Operators of small high-vacuum systems must shut roughing, backing and vent lines from a control panel. They need a pneumatic inline vacuum valve with KF16 ports. It must close by itself if air or power fails, in any position, and report "open" and "shut" separately. The gas is clean and dry. Rooms are at 10 to 50 °C.

The valve fills an existing gap in the pipe. Its vacuum seals must be changeable with both ports still clamped. During bake-out, parts that can't take the heat may come off, but without opening the vacuum.

The maker is a small machine shop with a laser welder. Its lathes have no face-grooving tools, and one person assembles at a bench. Volume is 1,500 a year.

| Subject | Target or limit |
|---|---|
| Ports | ISO 2861 KF16, coaxial, 80 mm face to face |
| Free for each clamp | 45 mm across, 8 mm either side of the port face |
| Envelope, without cable | 85 mm to one side of the pipe axis, 20 mm to the other; 45 mm wide; 15 mm past a port face |
| Mass | 0.5 kg |
| Line pressure | 10⁻⁷ mbar to 4 bar absolute |
| Shut, must hold | 4 bar absolute against vacuum one way; 2.5 bar absolute against air or vacuum the other |
| Leak rate | 10⁻⁸ mbar l/s |
| Open passage | half the molecular conductance of a plain 16 mm pipe of equal length |
| Air supply | 4 to 8 bar, 4 mm tube; opens against 1 bar difference |
| Closing time | 0.2 s |
| Life to first service | 2 million cycles, mostly under vacuum |
| Bake-out | 130 °C at the pipe |
| Signals | two potential-free contacts, 24 V, 50 mA; RD24 7-pole socket 0.4 m away |
| Works cost | €180 |

**Design reasoning**

## What the valve has to fight

Three cases set the forces:

- **Shut with no air.** Something stored must press the closure down against 2.5 bar absolute beneath it.
- **Opening on 4 bar.** The weakest supply must beat that stored force, atmospheric pressure and friction.
- **8 bar at the end of travel.** The strongest supply loads the stem and its stop.

The leak limit must also survive millions of strokes, so I want no sliding seal in the vacuum.

## Getting a straight pipe past a flat seat

| Choice | Alternative | Why it loses | Taken |
|---|---|---|---|
| Closure | ball or butterfly | its seal is wiped at every stroke | plate lifting off a flat seat |
| Stem seal to vacuum | sliding O-ring | carries air and grease inward | metal bellows |
| Return | air both ways | does not shut when air fails | spring |
| Stem angle to pipe | 90° | gas makes two right-angle turns | 50° |
| Stem angle to pipe | 40° | the same actuator passes the port face 20 mm from the axis, inside the clamp's 22.5 mm | 50° |

At 50° the actuator's underside is 35 mm from the axis at the port face, and 25.5 mm at the clamp's inner edge. One port leads under the seat, the other into the chamber round the bellows.

The throat is 16 mm, or 201 mm². A 5.2 mm lift opens π × 16 × 5.2 = 261 mm² at its edge. The 25 mm plate in its 30 mm chamber leaves 216 mm². Neither gap is smaller than the pipe.

## Balancing spring, bellows and air

The plate seals on a 19 mm circle, 284 mm². The bellows is 16.5 by 23.5 mm, mean 20 mm, or 314 mm². With the areas so close, chamber pressure hardly changes the seat force.

The spring has 2.1 mm wire, 15.5 mm outside diameter and 11 active coils, which gives 7.3 N/mm. Pressed from 60 to 37.5 mm it gives 164 N; at full lift, 202 N. The slightly compressed bellows adds 1 to 2 N. With 2.5 bar absolute below and air above, about 166 − 0.15 × 284 = 123 N stay on the seat. The O-ring needs an estimated 117 N to close fully onto metal. Seal friction, put at 33 N below, also resists closing and could leave only 90 N.

Full lift under vacuum takes 202 N of spring, 23 N of bellows and 31 N of atmosphere: 256 N. Seal friction is an estimated 33 N more. A 32 mm piston on a 7 mm stem has 766 mm², so 4 bar gives 306 N. A 30 mm piston would give 267 N and fail. A 34 mm bore would leave 0.1 mm beside the cover screws' threads.

## Keeping the vacuum side clean

The bellows works in 27.7 mm, so the stroke is 19% of its length. That suits a hydroformed bellows with two end welds. A stack of welded discs would need a seam at every fold, which the cost aim rules out.

The plate's O-ring sits in a dovetail 1.55 mm deep: a 2 mm cord is squeezed 22% and kept in when the plate lifts. Without a face-grooving tool I can't cut that groove in one piece. I split it: the plate carries the inner flank and floor, and a welded ring the outer flank. Small holes vent both corners behind the O-ring.

The bellows' upper flange is clamped between body and cylinder. The cylinder stands 0.2 mm clear of the body's deck, so the four M3 screws load the flange and not the deck. Spring, grease and sliding seals stay in air, and a slot lets the bellows breathe and serves for leak testing.

## Carrying 8 bar to the stop

The piston then pulls the stem with 0.8 × 766 = 613 N. The stem's 3.9 mm necks have 11.9 mm², so they see 51 MPa. Travel ends when the plate's hub meets the guide boss on about 43 mm². Even the full 613 N is 14 MPa there, against a yield of about 240 MPa for the aluminium boss. These sums are static: nut preload, landing shock and fatigue must still be worked out.

## Telling open from shut

The stem ends in a cam, a waist and a head. The head presses one microswitch when shut; the cam presses the other when open. Between them neither is pressed, so mid-travel reports nothing. With 4 bar absolute in the whole line the O-ring touches but isn't fully squeezed, and a head that met its switch only with the plate on metal might not report "shut". So the head begins 2 − 1.55 = 0.45 mm lower and holds its switch pressed from the O-ring's first touch. The tip stands 2 mm out of the cover when open.

## Making 1,500 a year

The body is roughly 76 cm³: about 0.2 kg in aluminium, 0.6 kg in steel, which alone breaks the mass limit. Wrought bar also avoids casting pores and pattern cost.

| Piece | Material | Process | What it asks of the shape |
|---|---|---|---|
| Body | aluminium 6061-T6 | milled, then turned | every bore open to a straight tool |
| Cylinder | aluminium 6061-T6, black anodised | milled, then turned | lead-in for the piston seal |
| Piston | aluminium 6061-T6 | turned | plain grooves and socket |
| Plate, seal retainer, bellows flange | stainless steel 316L | turned | thin lips over a relief where the bellows is welded on |
| Bellows | stainless steel 316L | hydroformed, two plies of 0.06 mm | ends trimmed at a crest |
| Stem | stainless steel 303 | turned, flats milled, ground | reliefs at threads |
| Spring | spring steel | coiled, peened, hot-set | 5 mm clear of solid when open |
| Cover | PA6-GF30 | injection-moulded | draft, even walls |
| Board | FR4 | etched, drilled | wires in plated holes |

The FKM O-rings, screws, nut, microswitches, M5 elbow, cable, tie and plug are bought.

## Building it from the plate upwards

1. Weld retainer and bellows to the plate, then the bellows to its flange; leak-test.
2. Screw and glue the stem into the plate. Add spring, cylinder with stem seal, and piston with its seals. A fixture holds the spring down until the nut is on.
3. Fit both vacuum O-rings, insert the unit in the body and tighten four screws.
4. Solder switches and cable to the board, tie the jacket, and screw the board into the cover.
5. Ease the cover over the stem's head, fix it with two screws, and add the elbow.

For service, the four M3 screws are reached through the cover. The whole actuator lifts out while the body stays in the pipe.

## Verdict against the brief

| Target | Verdict |
|---|---|
| Ports, 80 mm | met |
| Clamp room | met: 25.5 mm from the axis at the tightest place, against 22.5 |
| Envelope | met: 74 and 15.5 mm, 40 mm wide, 11 mm past the face |
| Mass | met: 0.40 kg |
| Line pressure, leak rate | to be tested |
| Holding when shut | to be tested; 123 N left in the harder direction, but about 115 N with a spring 5% weak, just under the 117 N for full squeeze, and about 82 N if friction takes its 33 N. The plate seal must become softer, or its groove deeper |
| Open passage | to be tested; estimated 3.2 l/s against 4.6 for plain pipe |
| Opening on 4 bar | to be tested; 17 N spare, about 7 N with a spring 5% strong; the bellows' stiffness tolerance must still be counted in |
| Closing time | to be tested |
| 2 million cycles | to be tested; the switches' rated life must be confirmed too |
| 130 °C bake | missed so far: the actuator stands only 120 °C, and nothing yet shows that it stays below that without cooling; see below |
| Signals | contacts and cable met: 50 V, 100 mA, 0.5 m; "shut" with 4 bar in the whole line to be tested, along with the lift at which "shut" goes out |
| Seals changed in the line | met |
| Self-closing, any position, 10 to 50 °C | to be tested; at worst, near the seat with 4 bar absolute in the whole line, about 72 N against about 33 N of friction. The plant's pilot valve must vent the cylinder when power fails |
| Works cost | not costed, so not shown; bar stock, the formed bellows and bought switches serve it, but every piece must be priced before release |

The weak spots stay open:

- **High pressure on both sides.** At 4 bar absolute in the whole line only about 72 N stay on the seat. The O-ring touches but isn't fully squeezed. A spring strong enough could not be lifted on 4 bar. Instead the stem's lowered head reports "shut" from first touch, so "shut" doesn't prove full squeeze. The button comes free only along the head's slope and is wholly out at about 1.5 mm of lift, while the O-ring leaves the seat at 0.45 mm. "Shut" may therefore still show with the O-ring up to about 1 mm clear of the seat; how far the plate can lift before it goes out must be checked, and the head's slope made steeper to shorten that.
- **Bellows life.** If every stroke were at 5 bar absolute, the estimate falls to 1 to 2 million cycles. The life for the brief's mix of vacuum and pressure has to be worked out.
- **Baking.** The cover (80 °C limit) and elbow must come off, and the actuator must be cooled to 120 °C. Nothing in the valve enforces this. The brief offers no cooling, so the bake must be tested without any; if the actuator then passes 120 °C, whichever of its parts sets that limit must give way to one that stands the heat, at some cost. The model below has no such change.
- **Signals.** They report position, not tightness.

design.py (build123d, millimetres) builds the pieces and their assembly, and ends with product, the parts list, where each made piece names the folder of its shop programs.

FILE: design.py
"""Pneumatic inline vacuum valve, DN16 ISO-KF: air opens it, a spring shuts it."""
from math import cos, pi, radians, sin, tan

from build123d import *


# Ports: ISO 2861 KF16
FACE_TO_FACE, BORE = 80, 16
KF_D, KF_RIM, KF_TAPER = 30, 3, 15
KF_RECESS_D, KF_RECESS = 17.2, 2.5
NECK_D, NECK_L, NECK_R = 20, 12, 1
KF_FOOT = KF_RIM + (KF_D - NECK_D) / 2 * tan(radians(KF_TAPER))

# Body: the ports lie along Y; the stem's axis leaves theirs at CROSSING and reaches the deck after DECK
WIDTH, CORNER_R, EDGE = 40, 3, 0.3
BASE, LEAN, CROSSING, DECK = 15.5, 50, 15.5, 43.5
BLOCK_L = FACE_TO_FACE - 2 * NECK_L
CHAMBER_D, CHAMBER_DEPTH, THROAT_DEPTH = 30, 37.5, 45
SEAT_PORT_DEPTH, CHAMBER_PORT_DEPTH, DRILL_POINT = 27, 39.5, 140
RECESS_D, BONNET_SEAL_D, BONNET_GROOVE_D, BONNET_GROOVE = 36.5, 29.5, 34, 1.15
THIN_CORD, THICK_CORD = 1.5, 2
THIN_GROOVE_W, THICK_GROOVE_W = 2, 2.6

# Threads, tap drills and screws
M5, M5_CORE, M5_PITCH = 5, 4.2, 0.8
M3, M3_CORE, M3_CLEAR = 3, 2.5, 3.4
M2_5, M2_5_CORE, M2_5_CLEAR = 2.5, 2.05, 2.9
BOLT_SQUARE = 32
BOLT_L, BOLT_TAP, BOLT_DRILL = 30, 8.5, 10.5
COVER_SCREWS = [(side * 9, side * BOLT_SQUARE / 2) for side in (1, -1)]
COVER_SCREW_L, COVER_TAP, COVER_DRILL = 16, 6, 7.5

# Cylinder: heights from the deck. It stands just clear of it, so that the screws clamp the bellows flange
CYLINDER_H, DECK_GAP, PORT_Y, PORT_Z = 23, 0.2, 10, 7.5
VENT_W, VENT_DEPTH, VENT_ANGLE = 1.5, 0.6, 215
VENT_FROM, VENT_TO = 11, 27
STROKE, CYLINDER_BORE, FLOOR, GUIDE_D, BOSS_D = 5.2, 32, 8.5, 7, 10.8  # sweeps 4 cm3
SPIGOT_D, SPIGOT_H, LEAD_IN = RECESS_D - 0.1, 2, 1
POCKET_D, POCKET_Z = 24, 4.3
STEM_GROOVE_D, STEM_SEAL_Z = 9.5, 6.5
PORT_TAP, PORT_DRILL = 6.5, 9

# Plate, bellows and spring
PLATE_D, PLATE_T, PLATE_H, PLATE_TAP, PLATE_DRILL = 25, 3, 14, 8.5, 10.5
PLATE_SEAL_D, PLATE_GROOVE, MOUTH_W, DOVETAIL, MOUTH_R = 17, 1.55, 1.6, 30, 0.15
RETAINER_BORE, RETAINER_H = 22.4, 2.2  # the dovetail's outer flank is a ring of its own, so that its floor can be turned
RETAINER_SEAT_D, FLOOR_R = RETAINER_BORE - 0.04, 0.2
BLEED_D, BLEED_DEPTH, BLEED_R = 0.8, 1.6, 7.7  # vents each corner behind the O-ring to its own side of the seat
FLANGE_T, FLANGE_BORE, COLLAR_D, COLLAR_H = 1, 17, CHAMBER_D - 0.2, 1.2
BELLOWS_OD, BELLOWS_ID, BELLOWS_FREE = 23.5, 16.5, 28  # its mean diameter is near the plate seal's, which balances the chamber's pressure
BELLOWS_PLY, BELLOWS_PLIES, BELLOWS_FOLDS = 0.06, 2, 16
LIP_T, LIP_ROOT_D, LIP_RELIEF = 0.3, BELLOWS_OD - 1.5, 1
SPRING_OD, SPRING_WIRE, SPRING_COILS, SPRING_FREE = 15.5, 2.1, 11, 60
SEAL_LINE_D = PLATE_SEAL_D + THICK_CORD
SEAT_Z = -CHAMBER_DEPTH
RECESS_DEPTH = SPIGOT_H + FLANGE_T
HUB_Z = SEAT_Z + PLATE_H
BOSS_Z = HUB_Z + STROKE
LIP_H = LIP_RELIEF + LIP_T
BELLOWS_Z = SEAT_Z + PLATE_T + LIP_H
BELLOWS_L = -RECESS_DEPTH - COLLAR_H - LIP_H - BELLOWS_Z
SPRING_L = POCKET_Z - BELLOWS_Z

# Piston: its seal stays above the air port even when it lies on the floor, with the actuator out of the body
PISTON_D, PISTON_T, PISTON_Z = CYLINDER_BORE - 0.2, 5.5, FLOOR + 0.8
PISTON_SEAL_D, PISTON_GROOVE_D, PISTON_SEAL_Z = 28, 28.5, 3.2
PISTON_HOLE, SOCKET_DEPTH, HUB_GROOVE_D, HUB_SEAL_Z = 5.1, 3.8, 9.3, 1.9
NUT_Z, NUT_H = PISTON_Z + PISTON_T, 2.5  # ISO 4035 M5

# Cover: heights from its rim
COVER_H, DRAFT, COVER_R = 13.5, 1, 0.5
SIGHT_D, KEY_HOLE_D, HEAD_HOLE_D, HEAD_DEPTH = 6, 5.7, 5.4, 2.3
CABLE_D, NOTCH_W, NOTCH_H = 4.5, 4.2, 4.8
WALL, SLEEVE, WEB_R = 1.5, 8, 1.5
REGISTER_D, LUG_L, LUG_T, LUG_DEPTH, LUG_ANGLE = CYLINDER_BORE - 0.1, 2, 1.2, 2, 16
POST_D, POST_Z, PILOT_D, PILOT_DEPTH = 4.6, 7, 1.75, 5.5
PEG_POST_D, PEG_D = 2.6, 1.55

# Switch board
BOARD_L, BOARD_W, BOARD_T, BOARD_BORE, BOARD_HOLE, PEG_HOLE = 26, 22, 1.6, 5.2, 2.4, 1.6
BOARD_SCREWS = [(side * 10, side * 8) for side in (1, -1)]  # on the diagonal that the cable's tie leaves free
BOARD_PEGS = [(x, -y) for x, y in BOARD_SCREWS]
TIE_W, TIE_T, TIE_HEAD, TIE_HOLE, TIED_D = 2.5, 1, 4, 3, CABLE_D - 0.1
TIE_AT, TIE_ANGLE = (-9, 2.4), 27  # it aims the cable past the stem
TIE_PLACE = Pos(TIE_AT) * Rot(0, 0, TIE_ANGLE)
TIE_HOLES = [tuple((TIE_PLACE * p).position)[:2] for p in GridLocations(0, TIED_D + TIE_T, 1, 2)]
WIRE_X, WIRE_PITCH, WIRE_HOLE = 10.5, 2.5, 0.9  # at the far edge, where the cores have room to bend
WIRE_PADS = [(WIRE_X, (1 - n) * WIRE_PITCH) for n in range(4)]
SWITCH_L, SWITCH_H, SWITCH_T, SWITCH_Y = 8.2, 5.5, 2.7, 2.4
BUTTON_D, BUTTON_L, BUTTON_TRAVEL, OVERTRAVEL = 1.2, 2.5, 0.6, 0.2
LEAD_D, LEAD_HOLE, LEAD_PITCH, LEAD_OUT = 0.6, 0.8, 2.54, 1
SWITCH_PADS = [(n * LEAD_PITCH, side * (SWITCH_Y + SWITCH_H + LEAD_OUT)) for side in (-1, 1) for n in (-1, 0, 1)]
BOARD_Z = CYLINDER_H + POST_Z - BOARD_T
OPEN_SWITCH_Z, SHUT_SWITCH_Z = BOARD_Z - SWITCH_T / 2, BOARD_Z + BOARD_T + SWITCH_T / 2

# Stem: heights from the deck. Its head presses the upper switch from the plate seal's first touch, its cam the lower one at full lift
STEM_D, CAM_D, WAIST_D, CAM_ANGLE = GUIDE_D - 0.08, 3.9, 2.4, 30
FOOT_L, RELIEF_D, RELIEF_W, STEM_AF = 7, 3.9, 1.6, 4
SHOULDER_Z, FLATS_Z = PISTON_Z + SOCKET_DEPTH, NUT_Z + NUT_H + 0.2
THREAD_TOP = FLATS_Z + 2.5
CAM_Z, HEAD_Z = OPEN_SWITCH_Z - STROKE + 0.2, SHUT_SWITCH_Z + 0.2 - (THICK_CORD - PLATE_GROOVE)
CAM_RAMP = (CAM_D - WAIST_D) / 2 / tan(radians(CAM_ANGLE))
TIP_Z = CYLINDER_H + COVER_H + 2 - STROKE  # stands 2 proud when open

# Air elbow: M5, for 4 mm tube
ELBOW_D, ELBOW_RISE, ELBOW_REACH, ELBOW_THREAD, ELBOW_SWIVEL = 9.5, 8, 12, 4, 190
ELBOW_CORD, ELBOW_GROOVE_D, ELBOW_GROOVE = 1, 7.6, 0.75

# Plug, RD24, 6 + PE: lengths from its mouth
SHROUD_D, SHROUD_BORE, SHROUD_DEPTH = 17, 14, 10
RING_D, RING_FROM, RING_TO, RIBS = 28, 10, 22, 60
RING_THREAD_D, RING_THREAD_FROM = 23, 4
SHELL_D, SHELL_TO, GLAND_AF, PLUG_L = 24, 54, 17, 63
PIN_D, PIN_L, PIN_CIRCLE, PIN_STEP, KEY_ANGLE = 1.5, 9, 9, 57, 60
PLUG_YAW, PLUG_DROOP = 30, 4
PLUG_AT = (34.3, -52.5, RING_D / 2 * cos(radians(PLUG_DROOP)) + RING_TO * sin(radians(PLUG_DROOP)))

# Cable: net and colour of the core from each wire pad to the plug's pin of the same number, its holds, and the lengths between them
CORES = {"SHUT_COM": "white", "SHUT": "brown", "OPEN": "green", "OPEN_COM": "yellow"}  # DIN 47100
CORE_MM2, CONTACT_AMPS = 0.25, 0.1
NOTCH_Z, TIED_Z = CYLINDER_H + NOTCH_H - NOTCH_W / 2, BOARD_Z - CABLE_D / 2
TACK_AT = (1.5, 6)
NOTCH_TO_TIE, TIE_TO_STRIP, STRIP_TO_TACK, TACK_TO_PADS = 10.6, 4, 7.2, 17
CABLE_L = 500
CABLE_LOOP = [(-64, 25, 18), (-75, 140, 10), (-37, 207, 4), (0, 210, 2.5), (72, 90, 8), (68, 35, 10)]

# Places
ON_BASE = (Align.CENTER, Align.CENTER, Align.MIN)
HANGING = (Align.CENTER, Align.CENTER, Align.MAX)
STEM_WAY = Vector(-sin(radians(LEAN)), -cos(radians(LEAN)), 0)
DECK_PLANE = Plane(Vector(0, CROSSING) + STEM_WAY * DECK, x_dir=STEM_WAY.rotate(Axis.Z, 90), z_dir=STEM_WAY)
PORT_PLANE = Plane((-WIDTH / 2, PORT_Y, PORT_Z), x_dir=(0, 0, 1), z_dir=(-1, 0, 0))
INNER_BLEED = Plane((0, BLEED_R, 0), z_dir=(0, 0, -1))
OUTER_BLEED = Plane((0, PLATE_D / 2, RETAINER_H / 2), z_dir=(0, 1, 0))
BOLTS = [(p.position.X, p.position.Y) for p in GridLocations(BOLT_SQUARE, BOLT_SQUARE, 2, 2)]
PINS = [Pos(), *PolarLocations(PIN_CIRCLE / 2, 6, KEY_ANGLE + 180 - 2.5 * PIN_STEP, 6 * PIN_STEP)]


def turned(*points):
    """A solid of revolution about Z, from (diameter, z) corners."""
    with BuildPart() as solid:
        with BuildSketch(Plane.XZ):
            Polygon(*[(d / 2, z) for d, z in points], align=None)
        revolve(axis=Axis.Z)
    return solid.part


def drilled(d, depth):
    """The room that a drill leaves under z = 0."""
    return turned((0, 0), (0, -depth - d / 2 / tan(radians(DRILL_POINT / 2))), (d, -depth), (d, 0))


def tube(outer, inner, length):
    return turned((inner, 0), (outer, 0), (outer, length), (inner, length))


def chamber_outline():
    """From the deck down to the seat."""
    step = -RECESS_DEPTH - BONNET_GROOVE
    return [(RECESS_D + 2 * EDGE, 0), (RECESS_D, -EDGE), (RECESS_D, -RECESS_DEPTH), (BONNET_GROOVE_D, -RECESS_DEPTH),
            (BONNET_GROOVE_D, step), (CHAMBER_D, step), (CHAMBER_D, SEAT_Z)]


def make_body():
    size = FACE_TO_FACE
    with BuildPart() as body:
        # Gabled block: what a bar along the ports and a bar along the stem have in common
        with BuildSketch(Plane.XZ), Locations((BASE - size / 2, 0)):
            RectangleRounded(size, WIDTH, CORNER_R)
        extrude(amount=BLOCK_L / 2, both=True)
        with BuildSketch(DECK_PLANE), Locations(((size - WIDTH) / 2, 0)):
            RectangleRounded(size, WIDTH, CORNER_R)
        extrude(amount=-size, mode=Mode.INTERSECT)
        # KF16 flanges: one port ends under the seat, the other in the chamber
        for side, depth in ((1, SEAT_PORT_DEPTH), (-1, CHAMBER_PORT_DEPTH)):
            with Locations(Plane((0, side * FACE_TO_FACE / 2, 0), x_dir=(1, 0, 0), z_dir=(0, side, 0))):
                add(turned((0, 0), (0, -NECK_L), (NECK_D, -NECK_L), (NECK_D, -KF_FOOT), (KF_D, -KF_RIM), (KF_D, 0)))
                Cylinder(KF_RECESS_D / 2, KF_RECESS, align=HANGING, mode=Mode.SUBTRACT)
                add(drilled(BORE, depth), mode=Mode.SUBTRACT)
        necks = body.edges().filter_by(GeomType.CIRCLE).filter_by(lambda e: abs(e.radius - NECK_D / 2) < 0.01)
        fillet(necks.sort_by(Axis.Y)[1:3], NECK_R)
        # Recess with its lead-in, step for the bonnet seal, chamber with its flat seat, and throat
        with Locations(DECK_PLANE):
            add(turned((0, 0), (0, SEAT_Z), *reversed(chamber_outline())), mode=Mode.SUBTRACT)
            add(drilled(BORE, THROAT_DEPTH), mode=Mode.SUBTRACT)
            with Locations(*BOLTS):
                Hole(M3 / 2, BOLT_TAP)
                add(drilled(M3_CORE, BOLT_DRILL), mode=Mode.SUBTRACT)
    return body.part


def make_cylinder():
    with BuildPart() as cylinder:
        with BuildSketch(Plane.XY.offset(DECK_GAP)):
            RectangleRounded(WIDTH, WIDTH, CORNER_R)
        extrude(amount=CYLINDER_H - DECK_GAP)
        # Spigot with its lead-in, pocket for the spring, and guide boss
        Cylinder(SPIGOT_D / 2, 2 * SPIGOT_H)
        levels = cylinder.edges().group_by(Axis.Z)
        chamfer(levels[0] + levels[-1], EDGE)
        with Locations((0, 0, POCKET_Z)):
            Cylinder(POCKET_D / 2, POCKET_Z + SPIGOT_H, align=HANGING, mode=Mode.SUBTRACT)
            Cylinder(BOSS_D / 2, POCKET_Z - BOSS_Z, align=HANGING)
        chamfer(cylinder.edges().group_by(Axis.Z)[0], EDGE)
        # Bore with a lead-in for the piston seal, stem guide and its seal groove
        add(turned((0, FLOOR), (CYLINDER_BORE, FLOOR), (CYLINDER_BORE, CYLINDER_H - LEAD_IN),
                   (CYLINDER_BORE + 2 * EDGE, CYLINDER_H), (0, CYLINDER_H)), mode=Mode.SUBTRACT)
        Hole(GUIDE_D / 2)
        with Locations((0, 0, STEM_SEAL_Z)):
            Cylinder(STEM_GROOVE_D / 2, THIN_GROOVE_W, mode=Mode.SUBTRACT)
        with Locations(*BOLTS):
            Hole(M3_CLEAR / 2)
        with Locations((0, 0, CYLINDER_H)), Locations(*COVER_SCREWS):
            Hole(M2_5 / 2, COVER_TAP)
            add(drilled(M2_5_CORE, COVER_DRILL), mode=Mode.SUBTRACT)
        # M5 air port, which opens under the piston
        with Locations(PORT_PLANE):
            Hole(M5 / 2, PORT_TAP)
            add(drilled(M5_CORE, PORT_DRILL), mode=Mode.SUBTRACT)
        # Leak-test slot, through which the bellows breathes
        with BuildSketch(Plane.XY.rotated((0, 0, VENT_ANGLE)).offset(VENT_DEPTH)):
            SlotCenterPoint(((VENT_FROM + VENT_TO) / 2, 0), (VENT_TO, 0), VENT_W)
        extrude(amount=-VENT_DEPTH - SPIGOT_H, mode=Mode.SUBTRACT)
    return cylinder.part


def cover_outside():
    with BuildPart() as outside:
        with BuildSketch():
            RectangleRounded(WIDTH, WIDTH, CORNER_R)
        extrude(amount=COVER_H, taper=DRAFT)
        fillet(outside.edges().group_by(Axis.Z)[-1], COVER_R)
        with BuildSketch(Plane.XY.offset(COVER_H)), Locations(*COVER_SCREWS):
            Circle(HEAD_HOLE_D / 2)
        extrude(amount=-HEAD_DEPTH, taper=DRAFT, mode=Mode.SUBTRACT)
    return outside.part


def make_cover():
    ceiling = COVER_H - WALL
    # Hollow, with a sleeve round each screw
    with BuildPart() as room:
        with BuildSketch() as outline:
            Rectangle(WIDTH - 2 * WALL, WIDTH - 2 * WALL)
            with Locations(*BOLTS, *COVER_SCREWS):
                Rectangle(SLEEVE, SLEEVE, mode=Mode.SUBTRACT)
            fillet(outline.vertices(), WEB_R)
        extrude(amount=ceiling, taper=DRAFT)
        fillet(room.edges().group_by(Axis.Z)[-1], COVER_R)
    with BuildPart() as cover:
        add(cover_outside())
        add(room.part, mode=Mode.SUBTRACT)
        with Locations(*BOLTS):
            Cone(KEY_HOLE_D / 2 + COVER_H * tan(radians(DRAFT)), KEY_HOLE_D / 2, COVER_H, align=ON_BASE, mode=Mode.SUBTRACT)
        with BuildSketch(Plane.XY.offset(COVER_H - HEAD_DEPTH)), Locations(*COVER_SCREWS):
            Circle(M2_5_CLEAR / 2)
        extrude(amount=HEAD_DEPTH - COVER_H, taper=-DRAFT, mode=Mode.SUBTRACT)
        Hole(SIGHT_D / 2)
        # Posts for the board: two take its screws, two locate it by pegs
        spread = (ceiling - POST_Z) * tan(radians(DRAFT))
        with Locations((0, 0, POST_Z)):
            with Locations(*BOARD_SCREWS):
                Cone(POST_D / 2, POST_D / 2 + spread, ceiling - POST_Z, align=ON_BASE)
                Cylinder(PILOT_D / 2, PILOT_DEPTH, align=ON_BASE, mode=Mode.SUBTRACT)
            with Locations(*BOARD_PEGS):
                Cone(PEG_POST_D / 2, PEG_POST_D / 2 + spread, ceiling - POST_Z, align=ON_BASE)
                Cylinder(PEG_D / 2, BOARD_T, align=HANGING)
        # Four ribs, which end in lugs that centre the cover in the cylinder's bore
        with BuildSketch(), PolarLocations(REGISTER_D / 2 - LUG_L, 4, LUG_ANGLE):
            Rectangle(3 * LUG_L, LUG_T, align=(Align.MIN, Align.CENTER))
        extrude(amount=ceiling, taper=-DRAFT / 2)
        with BuildSketch(), PolarLocations(REGISTER_D / 2 - LUG_L, 4, LUG_ANGLE):
            Rectangle(LUG_L, LUG_T, align=(Align.MIN, Align.CENTER))
        extrude(amount=-LUG_DEPTH, taper=DRAFT / 2)
        # Notch for the cable
        with BuildSketch(Plane.YZ.offset(-WIDTH / 2)):
            SlotOverall(2 * NOTCH_H, NOTCH_W, rotation=90)
        extrude(amount=WALL + EDGE, mode=Mode.SUBTRACT)
    return cover.part


def weld_lip():
    """A thin rim over a relief. The bellows' last crest lies on it, and the two edges are fused from outside."""
    return turned((0, 0), (LIP_ROOT_D, 0), (LIP_ROOT_D, LIP_RELIEF), (BELLOWS_OD, LIP_RELIEF), (BELLOWS_OD, LIP_H), (0, LIP_H))


def dovetail(side):
    """Lip and root of the flank that keeps the plate seal in: -1 the inner one, 1 the outer."""
    return [(SEAL_LINE_D + side * (MOUTH_W + 2 * z * tan(radians(DOVETAIL))), z) for z in (0, PLATE_GROOVE)]


def make_plate():
    with BuildPart() as plate:
        add(turned((0, 0), *dovetail(-1), (RETAINER_SEAT_D, PLATE_GROOVE), (RETAINER_SEAT_D, RETAINER_H),
                   (PLATE_D, RETAINER_H), (PLATE_D, PLATE_T), (0, PLATE_T)))
        root, lip = plate.edges().filter_by(GeomType.CIRCLE).sort_by(SortBy.RADIUS)[:2]
        fillet(root, FLOOR_R)
        fillet(lip, MOUTH_R)
        with Locations(INNER_BLEED):
            add(drilled(BLEED_D, BLEED_DEPTH), mode=Mode.SUBTRACT)
        with Locations((0, 0, PLATE_T)):
            add(weld_lip())
        Cylinder(BOSS_D / 2, PLATE_H, align=ON_BASE)
        chamfer(plate.edges().sort_by(Axis.Z)[-1], EDGE)
        with Locations((0, 0, PLATE_H)):
            Hole(M5 / 2, PLATE_TAP)
            add(drilled(M5_CORE, PLATE_DRILL), mode=Mode.SUBTRACT)
    return plate.part


def make_seal_retainer():
    with BuildPart() as retainer:
        add(turned(dovetail(1)[0], (PLATE_D, 0), (PLATE_D, RETAINER_H), (RETAINER_BORE, RETAINER_H), (RETAINER_BORE, PLATE_GROOVE)))
        fillet(retainer.edges().filter_by(GeomType.CIRCLE).sort_by(SortBy.RADIUS)[0], MOUTH_R)
        chamfer(retainer.edges().group_by(Axis.Z)[-1].sort_by(SortBy.RADIUS)[0], FLOOR_R)
        with Locations(OUTER_BLEED):
            add(drilled(BLEED_D, BLEED_DEPTH), mode=Mode.SUBTRACT)
    return retainer.part


def make_bellows():
    return tube(BELLOWS_OD, BELLOWS_ID, BELLOWS_L)  # the room that its folds take; both ends are trimmed at a crest


def make_bellows_flange():
    with BuildPart() as flange:
        Cylinder(SPIGOT_D / 2, FLANGE_T, align=ON_BASE)
        chamfer(flange.edges().sort_by(Axis.Z)[0], EDGE)
        # Collar that carries the bonnet seal and backs it against the air
        Cylinder(COLLAR_D / 2, COLLAR_H, align=HANGING)
        with Locations((0, 0, -COLLAR_H)):
            add(weld_lip(), rotation=(180, 0, 0))
        Hole(FLANGE_BORE / 2)
    return flange.part


def make_spring():
    return tube(SPRING_OD, SPRING_OD - 2 * SPRING_WIRE, SPRING_L)  # the room that its coils take


def stem_tip():
    """From the indicator's end over its head, the waist and the cam to the nut's thread."""
    return [(WAIST_D, TIP_Z), (CAM_D, TIP_Z - CAM_RAMP), (CAM_D, HEAD_Z), (WAIST_D, HEAD_Z - CAM_RAMP), (WAIST_D, CAM_Z + CAM_RAMP),
            (CAM_D, CAM_Z), (CAM_D, THREAD_TOP + (M5 - CAM_D) / 2), (M5, THREAD_TOP)]


def stem_shoulder():
    """The piston's shoulder, with a lead-in for the seals."""
    return [(STEM_D - 2 * EDGE, SHOULDER_Z), (STEM_D, SHOULDER_Z - LEAD_IN)]


def make_stem():
    foot = HUB_Z - FOOT_L
    with BuildPart() as stem:
        add(turned((0, TIP_Z), (0, foot), (RELIEF_D, foot), (M5, foot + (M5 - RELIEF_D) / 2), (M5, HUB_Z), (STEM_D, HUB_Z),
                   *reversed(stem_shoulder()), (M5, SHOULDER_Z), *reversed(stem_tip())))
        with Locations((0, 0, HUB_Z - RELIEF_W), (0, 0, SHOULDER_Z)):
            add(tube(STEM_D, RELIEF_D, RELIEF_W), mode=Mode.SUBTRACT)
        # Flats by which it is driven into the plate, and held while the nut is turned
        with Locations((0, 0, FLATS_Z)), GridLocations(STEM_AF + M5, 0, 2, 1):
            Box(M5, M5, CAM_Z - FLATS_Z, align=ON_BASE, mode=Mode.SUBTRACT)
    return stem.part


def make_piston():
    with BuildPart() as piston:
        Cylinder(PISTON_D / 2, PISTON_T, align=ON_BASE)
        chamfer(piston.edges().filter_by(GeomType.CIRCLE), EDGE)
        Hole(PISTON_HOLE / 2)
        with Locations((0, 0, PISTON_SEAL_Z - THICK_GROOVE_W / 2)):
            add(tube(CYLINDER_BORE, PISTON_GROOVE_D, THICK_GROOVE_W), mode=Mode.SUBTRACT)
        # Socket for the stem's full diameter, so that the hub seal passes clear over the thread
        Cylinder(GUIDE_D / 2, SOCKET_DEPTH, align=ON_BASE, mode=Mode.SUBTRACT)
        with Locations((0, 0, HUB_SEAL_Z)):
            Cylinder(HUB_GROOVE_D / 2, THIN_GROOVE_W, mode=Mode.SUBTRACT)
    return piston.part


def make_board():
    with BuildPart() as board:
        Box(BOARD_L, BOARD_W, BOARD_T, align=ON_BASE)
        Hole(BOARD_BORE / 2)
        with Locations(*BOARD_SCREWS):
            Hole(BOARD_HOLE / 2)
        with Locations(*BOARD_PEGS):
            Hole(PEG_HOLE / 2)
        with Locations(*TIE_HOLES):
            Hole(TIE_HOLE / 2)
        with Locations(*WIRE_PADS):
            Hole(WIRE_HOLE / 2)
        with Locations(*SWITCH_PADS):
            Hole(LEAD_HOLE / 2)
    return board.part


# Bought parts

def make_o_ring(bore, cord):
    with BuildPart() as ring:
        Torus((bore + cord) / 2, cord / 2)
    return ring.part


def make_cap_screw(d, length, head_d, key):
    with BuildPart() as screw:
        Cylinder(head_d / 2, d, align=ON_BASE)
        Cylinder(d / 2, length, align=HANGING)
        with BuildSketch(Plane.XY.offset(d)):
            RegularPolygon(key / 2, 6, major_radius=False)
        extrude(amount=-d / 2, mode=Mode.SUBTRACT)
    return screw.part


def make_pan_screw(d, length, head_d, head_h):
    with BuildPart() as screw:
        Cylinder(head_d / 2, head_h, align=ON_BASE)
        fillet(screw.edges().sort_by(Axis.Z)[-1], head_h / 2)
        Cylinder(d / 2, length, align=HANGING)
        with BuildSketch(Plane.XY.offset(head_h)):
            Rectangle(d, d / 4)
            Rectangle(d / 4, d)
        extrude(amount=-head_h / 2, mode=Mode.SUBTRACT)
    return screw.part


def make_nut(d, flats, height):
    with BuildPart() as nut:
        with BuildSketch():
            RegularPolygon(flats / 2, 6, major_radius=False)
            Circle(d / 2, mode=Mode.SUBTRACT)
        extrude(amount=height)
    return nut.part


def make_switch():
    """Its button's face is on z = 0."""
    with BuildPart() as switch:
        Box(SWITCH_L, SWITCH_T, SWITCH_H, align=HANGING)
        Hole(BUTTON_D / 2 + 0.05, BUTTON_L)
        # Three leads, bent down through the board
        with Locations((0, 0, -SWITCH_H)), GridLocations(LEAD_PITCH, 0, 3, 1):
            Box(LEAD_HOLE, LEAD_D, LEAD_OUT + LEAD_D, align=HANGING)
            with Locations((0, 0, -LEAD_OUT)):
                Cylinder(LEAD_D / 2, SWITCH_T / 2 + BOARD_T + LEAD_D, rotation=(90, 0, 0), align=ON_BASE)
    return switch.part


def make_button():
    with BuildPart() as button:
        with Locations((0, 0, SWITCH_Y - CAM_D / 2 + BUTTON_TRAVEL)):
            Cylinder(BUTTON_D / 2, BUTTON_L, align=HANGING)
        fillet(button.edges().sort_by(Axis.Z)[-1], BUTTON_D / 2 - 0.02)
    return button.part


def make_cable_tie():
    """Drawn tight: over the board, whose underside is z = 0, down through its holes and round the jacket. Its head is on top, away from the piston."""
    with BuildPart() as tie:
        with BuildSketch(Plane.YZ):
            for grow, mode in ((TIE_T, Mode.ADD), (0, Mode.SUBTRACT)):
                with Locations((0, -TIED_D / 2)):
                    Circle(TIED_D / 2 + grow, mode=mode)
                    Rectangle(TIED_D + 2 * grow, TIED_D / 2 + BOARD_T + grow, align=(Align.CENTER, Align.MIN), mode=mode)
        extrude(amount=TIE_W / 2, both=True)
        with Locations((0, -(TIED_D + TIE_T) / 2, BOARD_T)):
            Box(TIE_HEAD, TIE_HEAD, TIE_HEAD - TIE_T, align=ON_BASE)
    return tie.part


def make_elbow():
    with BuildPart() as elbow:
        Cylinder(M5 / 2, ELBOW_THREAD, align=HANGING)
        with BuildSketch():
            RegularPolygon(4.5, 6, major_radius=False)
        extrude(amount=2.5)
        Cylinder(3.5, ELBOW_RISE, align=ON_BASE)
        add(tube(ELBOW_GROOVE_D, M5, ELBOW_GROOVE), mode=Mode.SUBTRACT)
        # Barrel, release collar and tube socket
        with Locations(Plane((ELBOW_REACH, 0, ELBOW_RISE), z_dir=(1, 0, 0))):
            add(turned((0, 0), (0, -17), (7, -17), (ELBOW_D, -15), (ELBOW_D, -8), (8.5, -8), (8.5, -7), (ELBOW_D, -7),
                       (ELBOW_D, -2.5), (6, -2.5), (6, -1.2), (ELBOW_D, -1.2), (ELBOW_D, 0)))
            Hole(2, ELBOW_REACH + 2)
        Cylinder(1.25, 2 * ELBOW_RISE, mode=Mode.SUBTRACT)
    return elbow.part


def make_plug():
    with BuildPart() as plug:
        # Back shell, tapering to the gland nut
        with BuildSketch(Plane.XZ):
            with BuildLine():
                side = Polyline((GLAND_AF / 2, SHELL_TO), (0, SHELL_TO), (0, RING_TO), (SHELL_D / 2, RING_TO),
                                (SHELL_D / 2, (RING_TO + SHELL_TO) / 2))
                TangentArc(side @ 1, side @ 0, tangent=(0, 1))
            make_face()
        revolve(axis=Axis.Z)
        with BuildSketch(Plane.XY.offset(SHELL_TO)) as gland:
            RegularPolygon(GLAND_AF / 2 + 0.1, 6, major_radius=False)
            fillet(gland.vertices(), 2)
        extrude(amount=PLUG_L - SHELL_TO)
        chamfer(plug.edges().group_by(Axis.Z)[-1], 1)
        with Locations((0, 0, PLUG_L)):
            Hole(CABLE_D / 2, PLUG_L - SHELL_TO)
        # Shroud round the pins, with its key
        Cylinder(SHROUD_D / 2, RING_TO, align=ON_BASE)
        Hole(SHROUD_BORE / 2, SHROUD_DEPTH)
        fillet(plug.edges().group_by(Axis.Z)[0], EDGE)
        with PolarLocations(SHROUD_BORE / 2, 1, KEY_ANGLE), Locations((0, 0, 1)):
            Box(2, 2, SHROUD_DEPTH, align=ON_BASE)
    return plug.part


def make_plug_ring():
    with BuildPart() as ring:
        with Locations((0, 0, RING_FROM)):
            Cylinder(RING_D / 2, RING_TO - RING_FROM, align=ON_BASE)
        with BuildSketch(Plane.XY.offset(RING_FROM + 1)), PolarLocations(RING_D / 2, RIBS):
            Rectangle(0.6, 0.6, rotation=45)
        extrude(amount=RING_TO, mode=Mode.SUBTRACT)
        with Locations((0, 0, RING_THREAD_FROM)):
            Cylinder(RING_THREAD_D / 2 - 0.8, RING_FROM, align=ON_BASE)
            with Locations((0, 0, 1.2), (0, 0, 3.8)):
                Torus(RING_THREAD_D / 2 - 1, 1)  # the round thread as two beads
        Hole(SHROUD_D / 2 + 0.05)
    return ring.part


def make_plug_pin():
    with BuildPart() as pin:
        Cylinder(PIN_D / 2, PIN_L, align=HANGING)
        fillet(pin.edges().sort_by(Axis.Z)[0], PIN_D / 3)
    return pin.part


if __name__ == "__main__":
    middle = Pos(0, 0, WIDTH / 2)
    deck = middle * DECK_PLANE.location
    port = deck * PORT_PLANE.location
    plug = Pos(PLUG_AT) * Rot(0, 0, 180 - PLUG_YAW) * Rot(90 + PLUG_DROOP, 0, 0)
    switches = [deck * Pos(0, -SWITCH_Y, OPEN_SWITCH_Z) * Rot(-90, 0, 0), deck * Pos(0, SWITCH_Y, SHUT_SWITCH_Z) * Rot(90, 0, 0)]
    pressed = list(zip(switches, (0, BUTTON_TRAVEL)))

    def at(z, x=0, y=0):
        return deck * Pos(x, y, z)

    bonnet_screw = make_cap_screw(M3, BOLT_L, 5.5, 2.5)
    cover_screw = make_pan_screw(M2_5, COVER_SCREW_L, 5, 2.1)
    board_screw = make_pan_screw(2.2, 6.5, 4.2, 1.8)
    switch, button, pin = make_switch(), make_button(), make_plug_pin()
    assembly = Compound(children=[
        middle * make_body(),  # Body-1
        deck * make_cylinder(),  # Cylinder-1
        at(CYLINDER_H) * make_cover(),  # Cover-1
        at(SEAT_Z) * make_plate(),  # Plate-1
        at(SEAT_Z) * make_seal_retainer(),  # Seal retainer-1
        at(BELLOWS_Z) * make_bellows(),  # Bellows-1
        at(-RECESS_DEPTH) * make_bellows_flange(),  # Bellows flange-1
        at(BELLOWS_Z) * make_spring(),  # Spring-1
        deck * make_stem(),  # Stem-1
        at(PISTON_Z) * make_piston(),  # Piston-1
        at(NUT_Z) * make_nut(M5, 8, NUT_H),  # Piston nut-1
        at(SEAT_Z + PLATE_GROOVE / 2) * make_o_ring(PLATE_SEAL_D, THICK_CORD),  # Plate seal-1
        at(-RECESS_DEPTH - BONNET_GROOVE / 2) * make_o_ring(BONNET_SEAL_D, THIN_CORD),  # Bonnet seal-1
        at(STEM_SEAL_Z) * make_o_ring(GUIDE_D, THIN_CORD),  # Stem seal-1
        at(PISTON_Z + PISTON_SEAL_Z) * make_o_ring(PISTON_SEAL_D, THICK_CORD),  # Piston seal-1
        at(PISTON_Z + HUB_SEAL_Z) * make_o_ring(GUIDE_D, THIN_CORD),  # Hub seal-1
        *[at(CYLINDER_H, *p) * bonnet_screw for p in BOLTS],  # Bonnet screw
        *[at(CYLINDER_H + COVER_H - HEAD_DEPTH, *p) * cover_screw for p in COVER_SCREWS],  # Cover screw
        at(BOARD_Z) * make_board(),  # Board-1
        *[at(BOARD_Z, *p) * Rot(180, 0, 0) * board_screw for p in BOARD_SCREWS],  # Board screw
        *[place * switch for place in switches],  # Switch
        *[place * Pos(0, 0, -press) * button for place, press in pressed],  # Switch button
        at(BOARD_Z) * TIE_PLACE * make_cable_tie(),  # Cable tie-1
        port * Rot(0, 0, ELBOW_SWIVEL) * make_elbow(),  # Air elbow-1
        port * Pos(0, 0, ELBOW_GROOVE / 2) * make_o_ring(M5, ELBOW_CORD),  # Elbow seal-1
        plug * make_plug(),  # Plug-1
        plug * make_plug_ring(),  # Plug ring-1
        *[plug * Pos(0, 0, SHROUD_DEPTH) * place * pin for place in PINS],  # Plug pin
    ])

    def copies(name, count):
        return [f"{name}-{n + 1}" for n in range(count)]

    def put(*names, way=STEM_WAY, travel=80):
        return {"put": names, "from": way, "travel": travel}

    def made(folder, material, finish, **more):
        return {"folder": folder, "material": material, "finish": finish, **more}

    def m5(male, start, end):
        return {"male": male, "d": M5, "pitch": M5_PITCH, "from": [0, 0, start], "to": [0, 0, end]}

    def seal(bore, cord):
        return {"bought": f"ORING {bore}x{cord}", "material": "rubber FKM", "finish": "black rubber"}

    UP, OUTWARD, PLUG_WAY = Vector(0, 0, 1), -DECK_PLANE.x_dir, Plane(plug).z_dir
    TIED = Plane(at(TIED_Z) * TIE_PLACE)
    PISTON_AREA = pi / 4 * (CYLINDER_BORE**2 - GUIDE_D**2)
    SEAT_AREA = pi / 4 * SEAL_LINE_D**2
    SWITCH = "subminiature microswitch, changeover, 50 V 0.1 A"
    PLUG = "round cable plug RD24, 7-pole (6 + PE), male, 10 A, solder cups to 0.75 mm2, with coupling ring and cable gland for 4 to 6 mm"
    product = {
        "name": "Pneumatic inline vacuum valve KF16",
        "yearly": 1500,
        "part_of": "vacuum line",
        "pieces": {
            "Body": made("body", "aluminium 6061-T6", "aluminium"),
            "Cylinder": made("cylinder", "aluminium 6061-T6", "black anodised"),
            "Cover": made("cover", "PA6-GF30", "black plastic"),
            "Plate": made("plate", "stainless steel 316L", "stainless steel", threads=[m5(False, PLATE_H, PLATE_H - PLATE_TAP)]),
            "Seal retainer": made("seal_retainer", "stainless steel 316L", "stainless steel"),
            "Bellows": made("bellows", "stainless steel 316L", "stainless steel"),
            "Bellows flange": made("bellows_flange", "stainless steel 316L", "stainless steel"),
            "Spring": made("spring", "spring steel", "zinc steel"),  # valve spring wire VDSiCr
            "Stem": made("stem", "stainless steel 303", "stainless steel",
                         threads=[m5(True, HUB_Z - FOOT_L, HUB_Z - RELIEF_W), m5(True, THREAD_TOP, SHOULDER_Z + RELIEF_W)]),
            "Piston": made("piston", "aluminium 6061-T6", "aluminium"),
            "Board": made("board", "FR4", "black plastic"),
            "Plate seal": seal(PLATE_SEAL_D, THICK_CORD),
            "Bonnet seal": seal(BONNET_SEAL_D, THIN_CORD),
            "Stem seal": seal(GUIDE_D, THIN_CORD),
            "Piston seal": seal(PISTON_SEAL_D, THICK_CORD),
            "Hub seal": seal(GUIDE_D, THIN_CORD),
            "Elbow seal": seal(M5, ELBOW_CORD),
            "Piston nut": {"bought": "ISO4035 M5", "finish": "stainless steel"},  # tightened to 0.8 N m against the stem's flats
            "Bonnet screw": {"bought": f"ISO4762 M3x{BOLT_L}", "finish": "stainless steel"},
            "Cover screw": {"bought": f"ISO7045 M2.5x{COVER_SCREW_L}", "finish": "stainless steel"},  # with a locking patch
            "Board screw": {"bought": "TAPPING 2.2x6.5"},  # ISO 7049 with the blunt end, form F
            "Switch": {"bought": SWITCH, "material": "PBT-GF30", "finish": "black plastic", "grams": 0.3},
            "Switch button": {"bought": SWITCH, "material": "acetal (POM)", "finish": "white plastic", "grams": 0.01},
            "Cable tie": {"bought": f"cable tie {TIE_W} x 100, heat-stabilised", "material": "PA6", "finish": "black plastic", "grams": 0.1},
            "Air elbow": {"bought": "push-in swivel elbow M5 for 4 mm tube, 10 bar", "finish": "dark grey plastic", "grams": 4,
                          "threads": [m5(True, 0, -ELBOW_THREAD)]},  # its barrel swivels on a brass stud, drawn as one
            "Plug": {"bought": PLUG, "material": "PA6", "finish": "black plastic", "grams": 18},
            "Plug ring": {"bought": PLUG, "material": "PA6", "finish": "black plastic", "grams": 5},
            "Plug pin": {"bought": PLUG, "material": "brass", "finish": "nickel"},
        },
        "bodies": {
            "frame": ["Body-1"],
            "poppet": ["Plate-1", "Seal retainer-1", "Plate seal-1", "Stem-1", "Piston-1", "Piston seal-1", "Hub seal-1", "Piston nut-1"],
            "button 1": ["Switch button-1"],
            "button 2": ["Switch button-2"],
            "ring": ["Plug ring-1"],
        },
        # The bellows is laser-welded to both lips, which keeps the poppet from turning; its moving end stands under springs
        "joins": [["Bellows-1", "Bellows flange-1", "weld"],
                  ["Seal retainer-1", "Plate-1", "weld"],  # by laser, round the rim
                  ["Cable tie-1", "Board-1", "tie"],  # anchors the cable's jacket
                  ["Stem-1", "Plate-1", "glue"], ["Piston nut-1", "Stem-1", "glue"],  # locking adhesive: strong and heat-resistant in the plate, medium in the nut
                  *[[name, "Board-1", "solder"] for name in copies("Switch", 2)]],
        "joints": [
            {"name": "lift", "type": "slide", "on": "frame", "moves": "poppet", "at": deck.position, "axis": STEM_WAY, "range": [0, STROKE]},
            *[{"name": f"switch {n}", "type": "slide", "on": "frame", "moves": f"button {n}", "at": place.position,
               "axis": -Plane(place).z_dir, "range": [-press, BUTTON_TRAVEL + OVERTRAVEL - press]} for n, (place, press) in enumerate(pressed, 1)],
            {"name": "coupling", "type": "hinge", "on": "frame", "moves": "ring", "at": PLUG_AT, "axis": PLUG_WAY},
        ],
        "stops": [{"joint": "lift", "at": 0, "between": ["Plate-1", "Body-1"]},
                  {"joint": "lift", "at": STROKE, "between": ["Plate-1", "Cylinder-1"]}],
        # Each button is returned by its switch's own spring
        "followers": [{"joint": f"switch {n}", "between": [f"Switch button-{n}", "Stem-1"], "toward": -1} for n in (1, 2)],
        "springs": [{"copy": "Spring-1", "from": ["poppet", at(BELLOWS_Z).position], "to": ["frame", at(POCKET_Z).position]},
                    {"copy": "Bellows-1", "from": ["poppet", at(BELLOWS_Z).position], "to": ["frame", at(BELLOWS_Z + BELLOWS_L).position]}],
        # Two potential-free contacts, which the plant feeds with extra-low voltage; the plug's pins 5, 6 and PE stay free
        "harnesses": [{
            "name": "Indicator cable", "after": "Plug-1",
            "ends": {"pads": {"board": "Board-1", "ref": "J1", "out": -STEM_WAY},  # in from below, soldered on top
                     "strip": {"on": "Board-1", "by": "strip", "at": TIED.origin + TIED.x_dir * TIE_TO_STRIP, "along": TIED.x_dir},
                     "plug": {"on": "Plug-1", "drawn": "Plug-1", "by": "RD24 7", "at": (plug * Pos(0, 0, PLUG_L)).position, "out": PLUG_WAY}},
            # The notch grips the jacket and the tie takes its pull; a dab of epoxy keeps the cores off the stem
            "holds": {"notch": {"by": "Cover-1", "after": "Cover-1", "at": at(NOTCH_Z, (WALL - WIDTH) / 2).position, "along": OUTWARD},
                      "tie": {"by": "Cable tie-1", "after": "Cable tie-1", "at": TIED.origin, "along": TIED.x_dir},
                      "tack": {"by": "glue", "on": "Board-1", "after": "Cable tie-1", "at": at(TIED_Z, *TACK_AT).position, "along": OUTWARD}},
            "runs": [["notch", CABLE_L, *CABLE_LOOP, "plug"],
                     ["notch", NOTCH_TO_TIE, "tie", TIE_TO_STRIP, "strip", STRIP_TO_TACK, "tack", TACK_TO_PADS, "pads"]],
            "cables": [{"kind": f"{len(CORES)}x{CORE_MM2} light grey PVC cable", "d": CABLE_D, "from": "plug", "to": "strip",  # LiYY, for 80 C
                        "cores": [[net, str(n), str(n), colour, CONTACT_AMPS] for n, (net, colour) in enumerate(CORES.items(), 1)]}],
            "wires": [[net, f"strip.{n}", f"pads.{n}", f"{CORE_MM2} mm2 {colour}", CONTACT_AMPS]  # its own cores, past the jacket's end
                      for n, (net, colour) in enumerate(CORES.items(), 1)],
        }],
        # A fixture holds the spring down from the guide's step until the nut is on; O-rings are stretched or folded into their grooves
        # Guide, bore, cams and the actuator's seals get PFPE grease; the switches are soldered against a gauge pin in the board's bore
        "order": [
            {"group": "guide", "steps": [{"put": ["Cylinder-1"]}, put("Stem seal-1")]},
            {"group": "piston", "steps": [{"put": ["Piston-1"]}, put("Hub seal-1"), put("Piston seal-1")]},
            {"group": "insert", "steps": [
                {"put": ["Plate-1"]}, put("Seal retainer-1", way=-STEM_WAY), put("Bellows-1"), put("Bellows flange-1"), put("Stem-1"),
                put("Spring-1"), put("@guide"), put("@piston"), put("Piston nut-1"), put("Bonnet seal-1", "Plate seal-1", way=-STEM_WAY)]},
            {"group": "indicator", "steps": [
                {"put": ["Board-1"]}, put("Switch-1", "Switch button-1", way=-STEM_WAY), put("Switch-2", "Switch button-2"),
                put("Plug-1", "Plug ring-1", *copies("Plug pin", 7), way=UP),  # it comes on its cable, soldered and tested
                {"put": ["Cable tie-1"], "in_place": "tied"}, put("Cover-1"), put(*copies("Board screw", 2), way=-STEM_WAY)]},
            {"group": "elbow", "steps": [{"put": ["Air elbow-1"]}, put("Elbow seal-1", way=-OUTWARD)]},
            {"put": ["Body-1"]}, put("@insert"), put(*copies("Bonnet screw", 4)),
            # Its lower button passes the stem's head: the cover has some play once its lugs are out of the bore, and more above the screws' heads
            {"put": ["@indicator"], "path": [STEM_WAY * (LUG_DEPTH + 0.1), -UP * 0.4 * BUTTON_TRAVEL, STEM_WAY * (M3 - LUG_DEPTH),
                                             -UP * 0.6 * BUTTON_TRAVEL, STEM_WAY * COVER_H]},
            put(*copies("Cover screw", 2)), put("@elbow", way=OUTWARD),
        ],
        "show": [{"move": {"lift": lift}, "seconds": seconds} for lift, seconds in 2 * [(STROKE, 1), (STROKE, 1), (0, 0.5), (0, 0.5)]],
        "spec": {
            "mates": [*[["Body-1", "KF16 flange", [0, side * FACE_TO_FACE / 2, WIDTH / 2], [0, side, 0]] for side in (1, -1)],
                      ["Cylinder-1", "M5", port.position, OUTWARD]],
            "vacuum": ["Body-1", "Plate-1", "Seal retainer-1", "Plate seal-1", "Bellows-1", "Bellows flange-1", "Bonnet seal-1"],
            # 5 bar is absolute. 150 C is the body's limit: for such a bake the cover (80 C) and the elbow come off, and the actuator is cooled to 120
            "mbar": 1e-8, "bar": 5, "bake_c": 150, "range_c": [5, 80], "volts": 50, "grams": 400,
            # 4 bar under the piston lifts the plate against 1 bar
            "work": [{"drive": "lift", "by": "fluid", "out": "lift", "travel": STROKE,
                      "newtons": round(0.1 * SEAT_AREA), "rated": round(0.4 * PISTON_AREA)}],
            "loads": [{"in": "Body-1", "bar": 5}, {"in": "Cylinder-1", "bar": 8}, {"joint": "lift", "newtons": round(0.8 * PISTON_AREA)}],
            # Shut against 2 bar under the plate; open, the plate clears the seat by over 30% of the bore
            "flows": [{"of": "nitrogen", "bar": 2, "in": [0, FACE_TO_FACE / 2 - 4, WIDTH / 2], "out": [0, 4 - FACE_TO_FACE / 2, WIDTH / 2],
                       "open": {"lift": STROKE}, "shut": {"lift": 0}, "bore": 0.3 * BORE}],
        },
    }
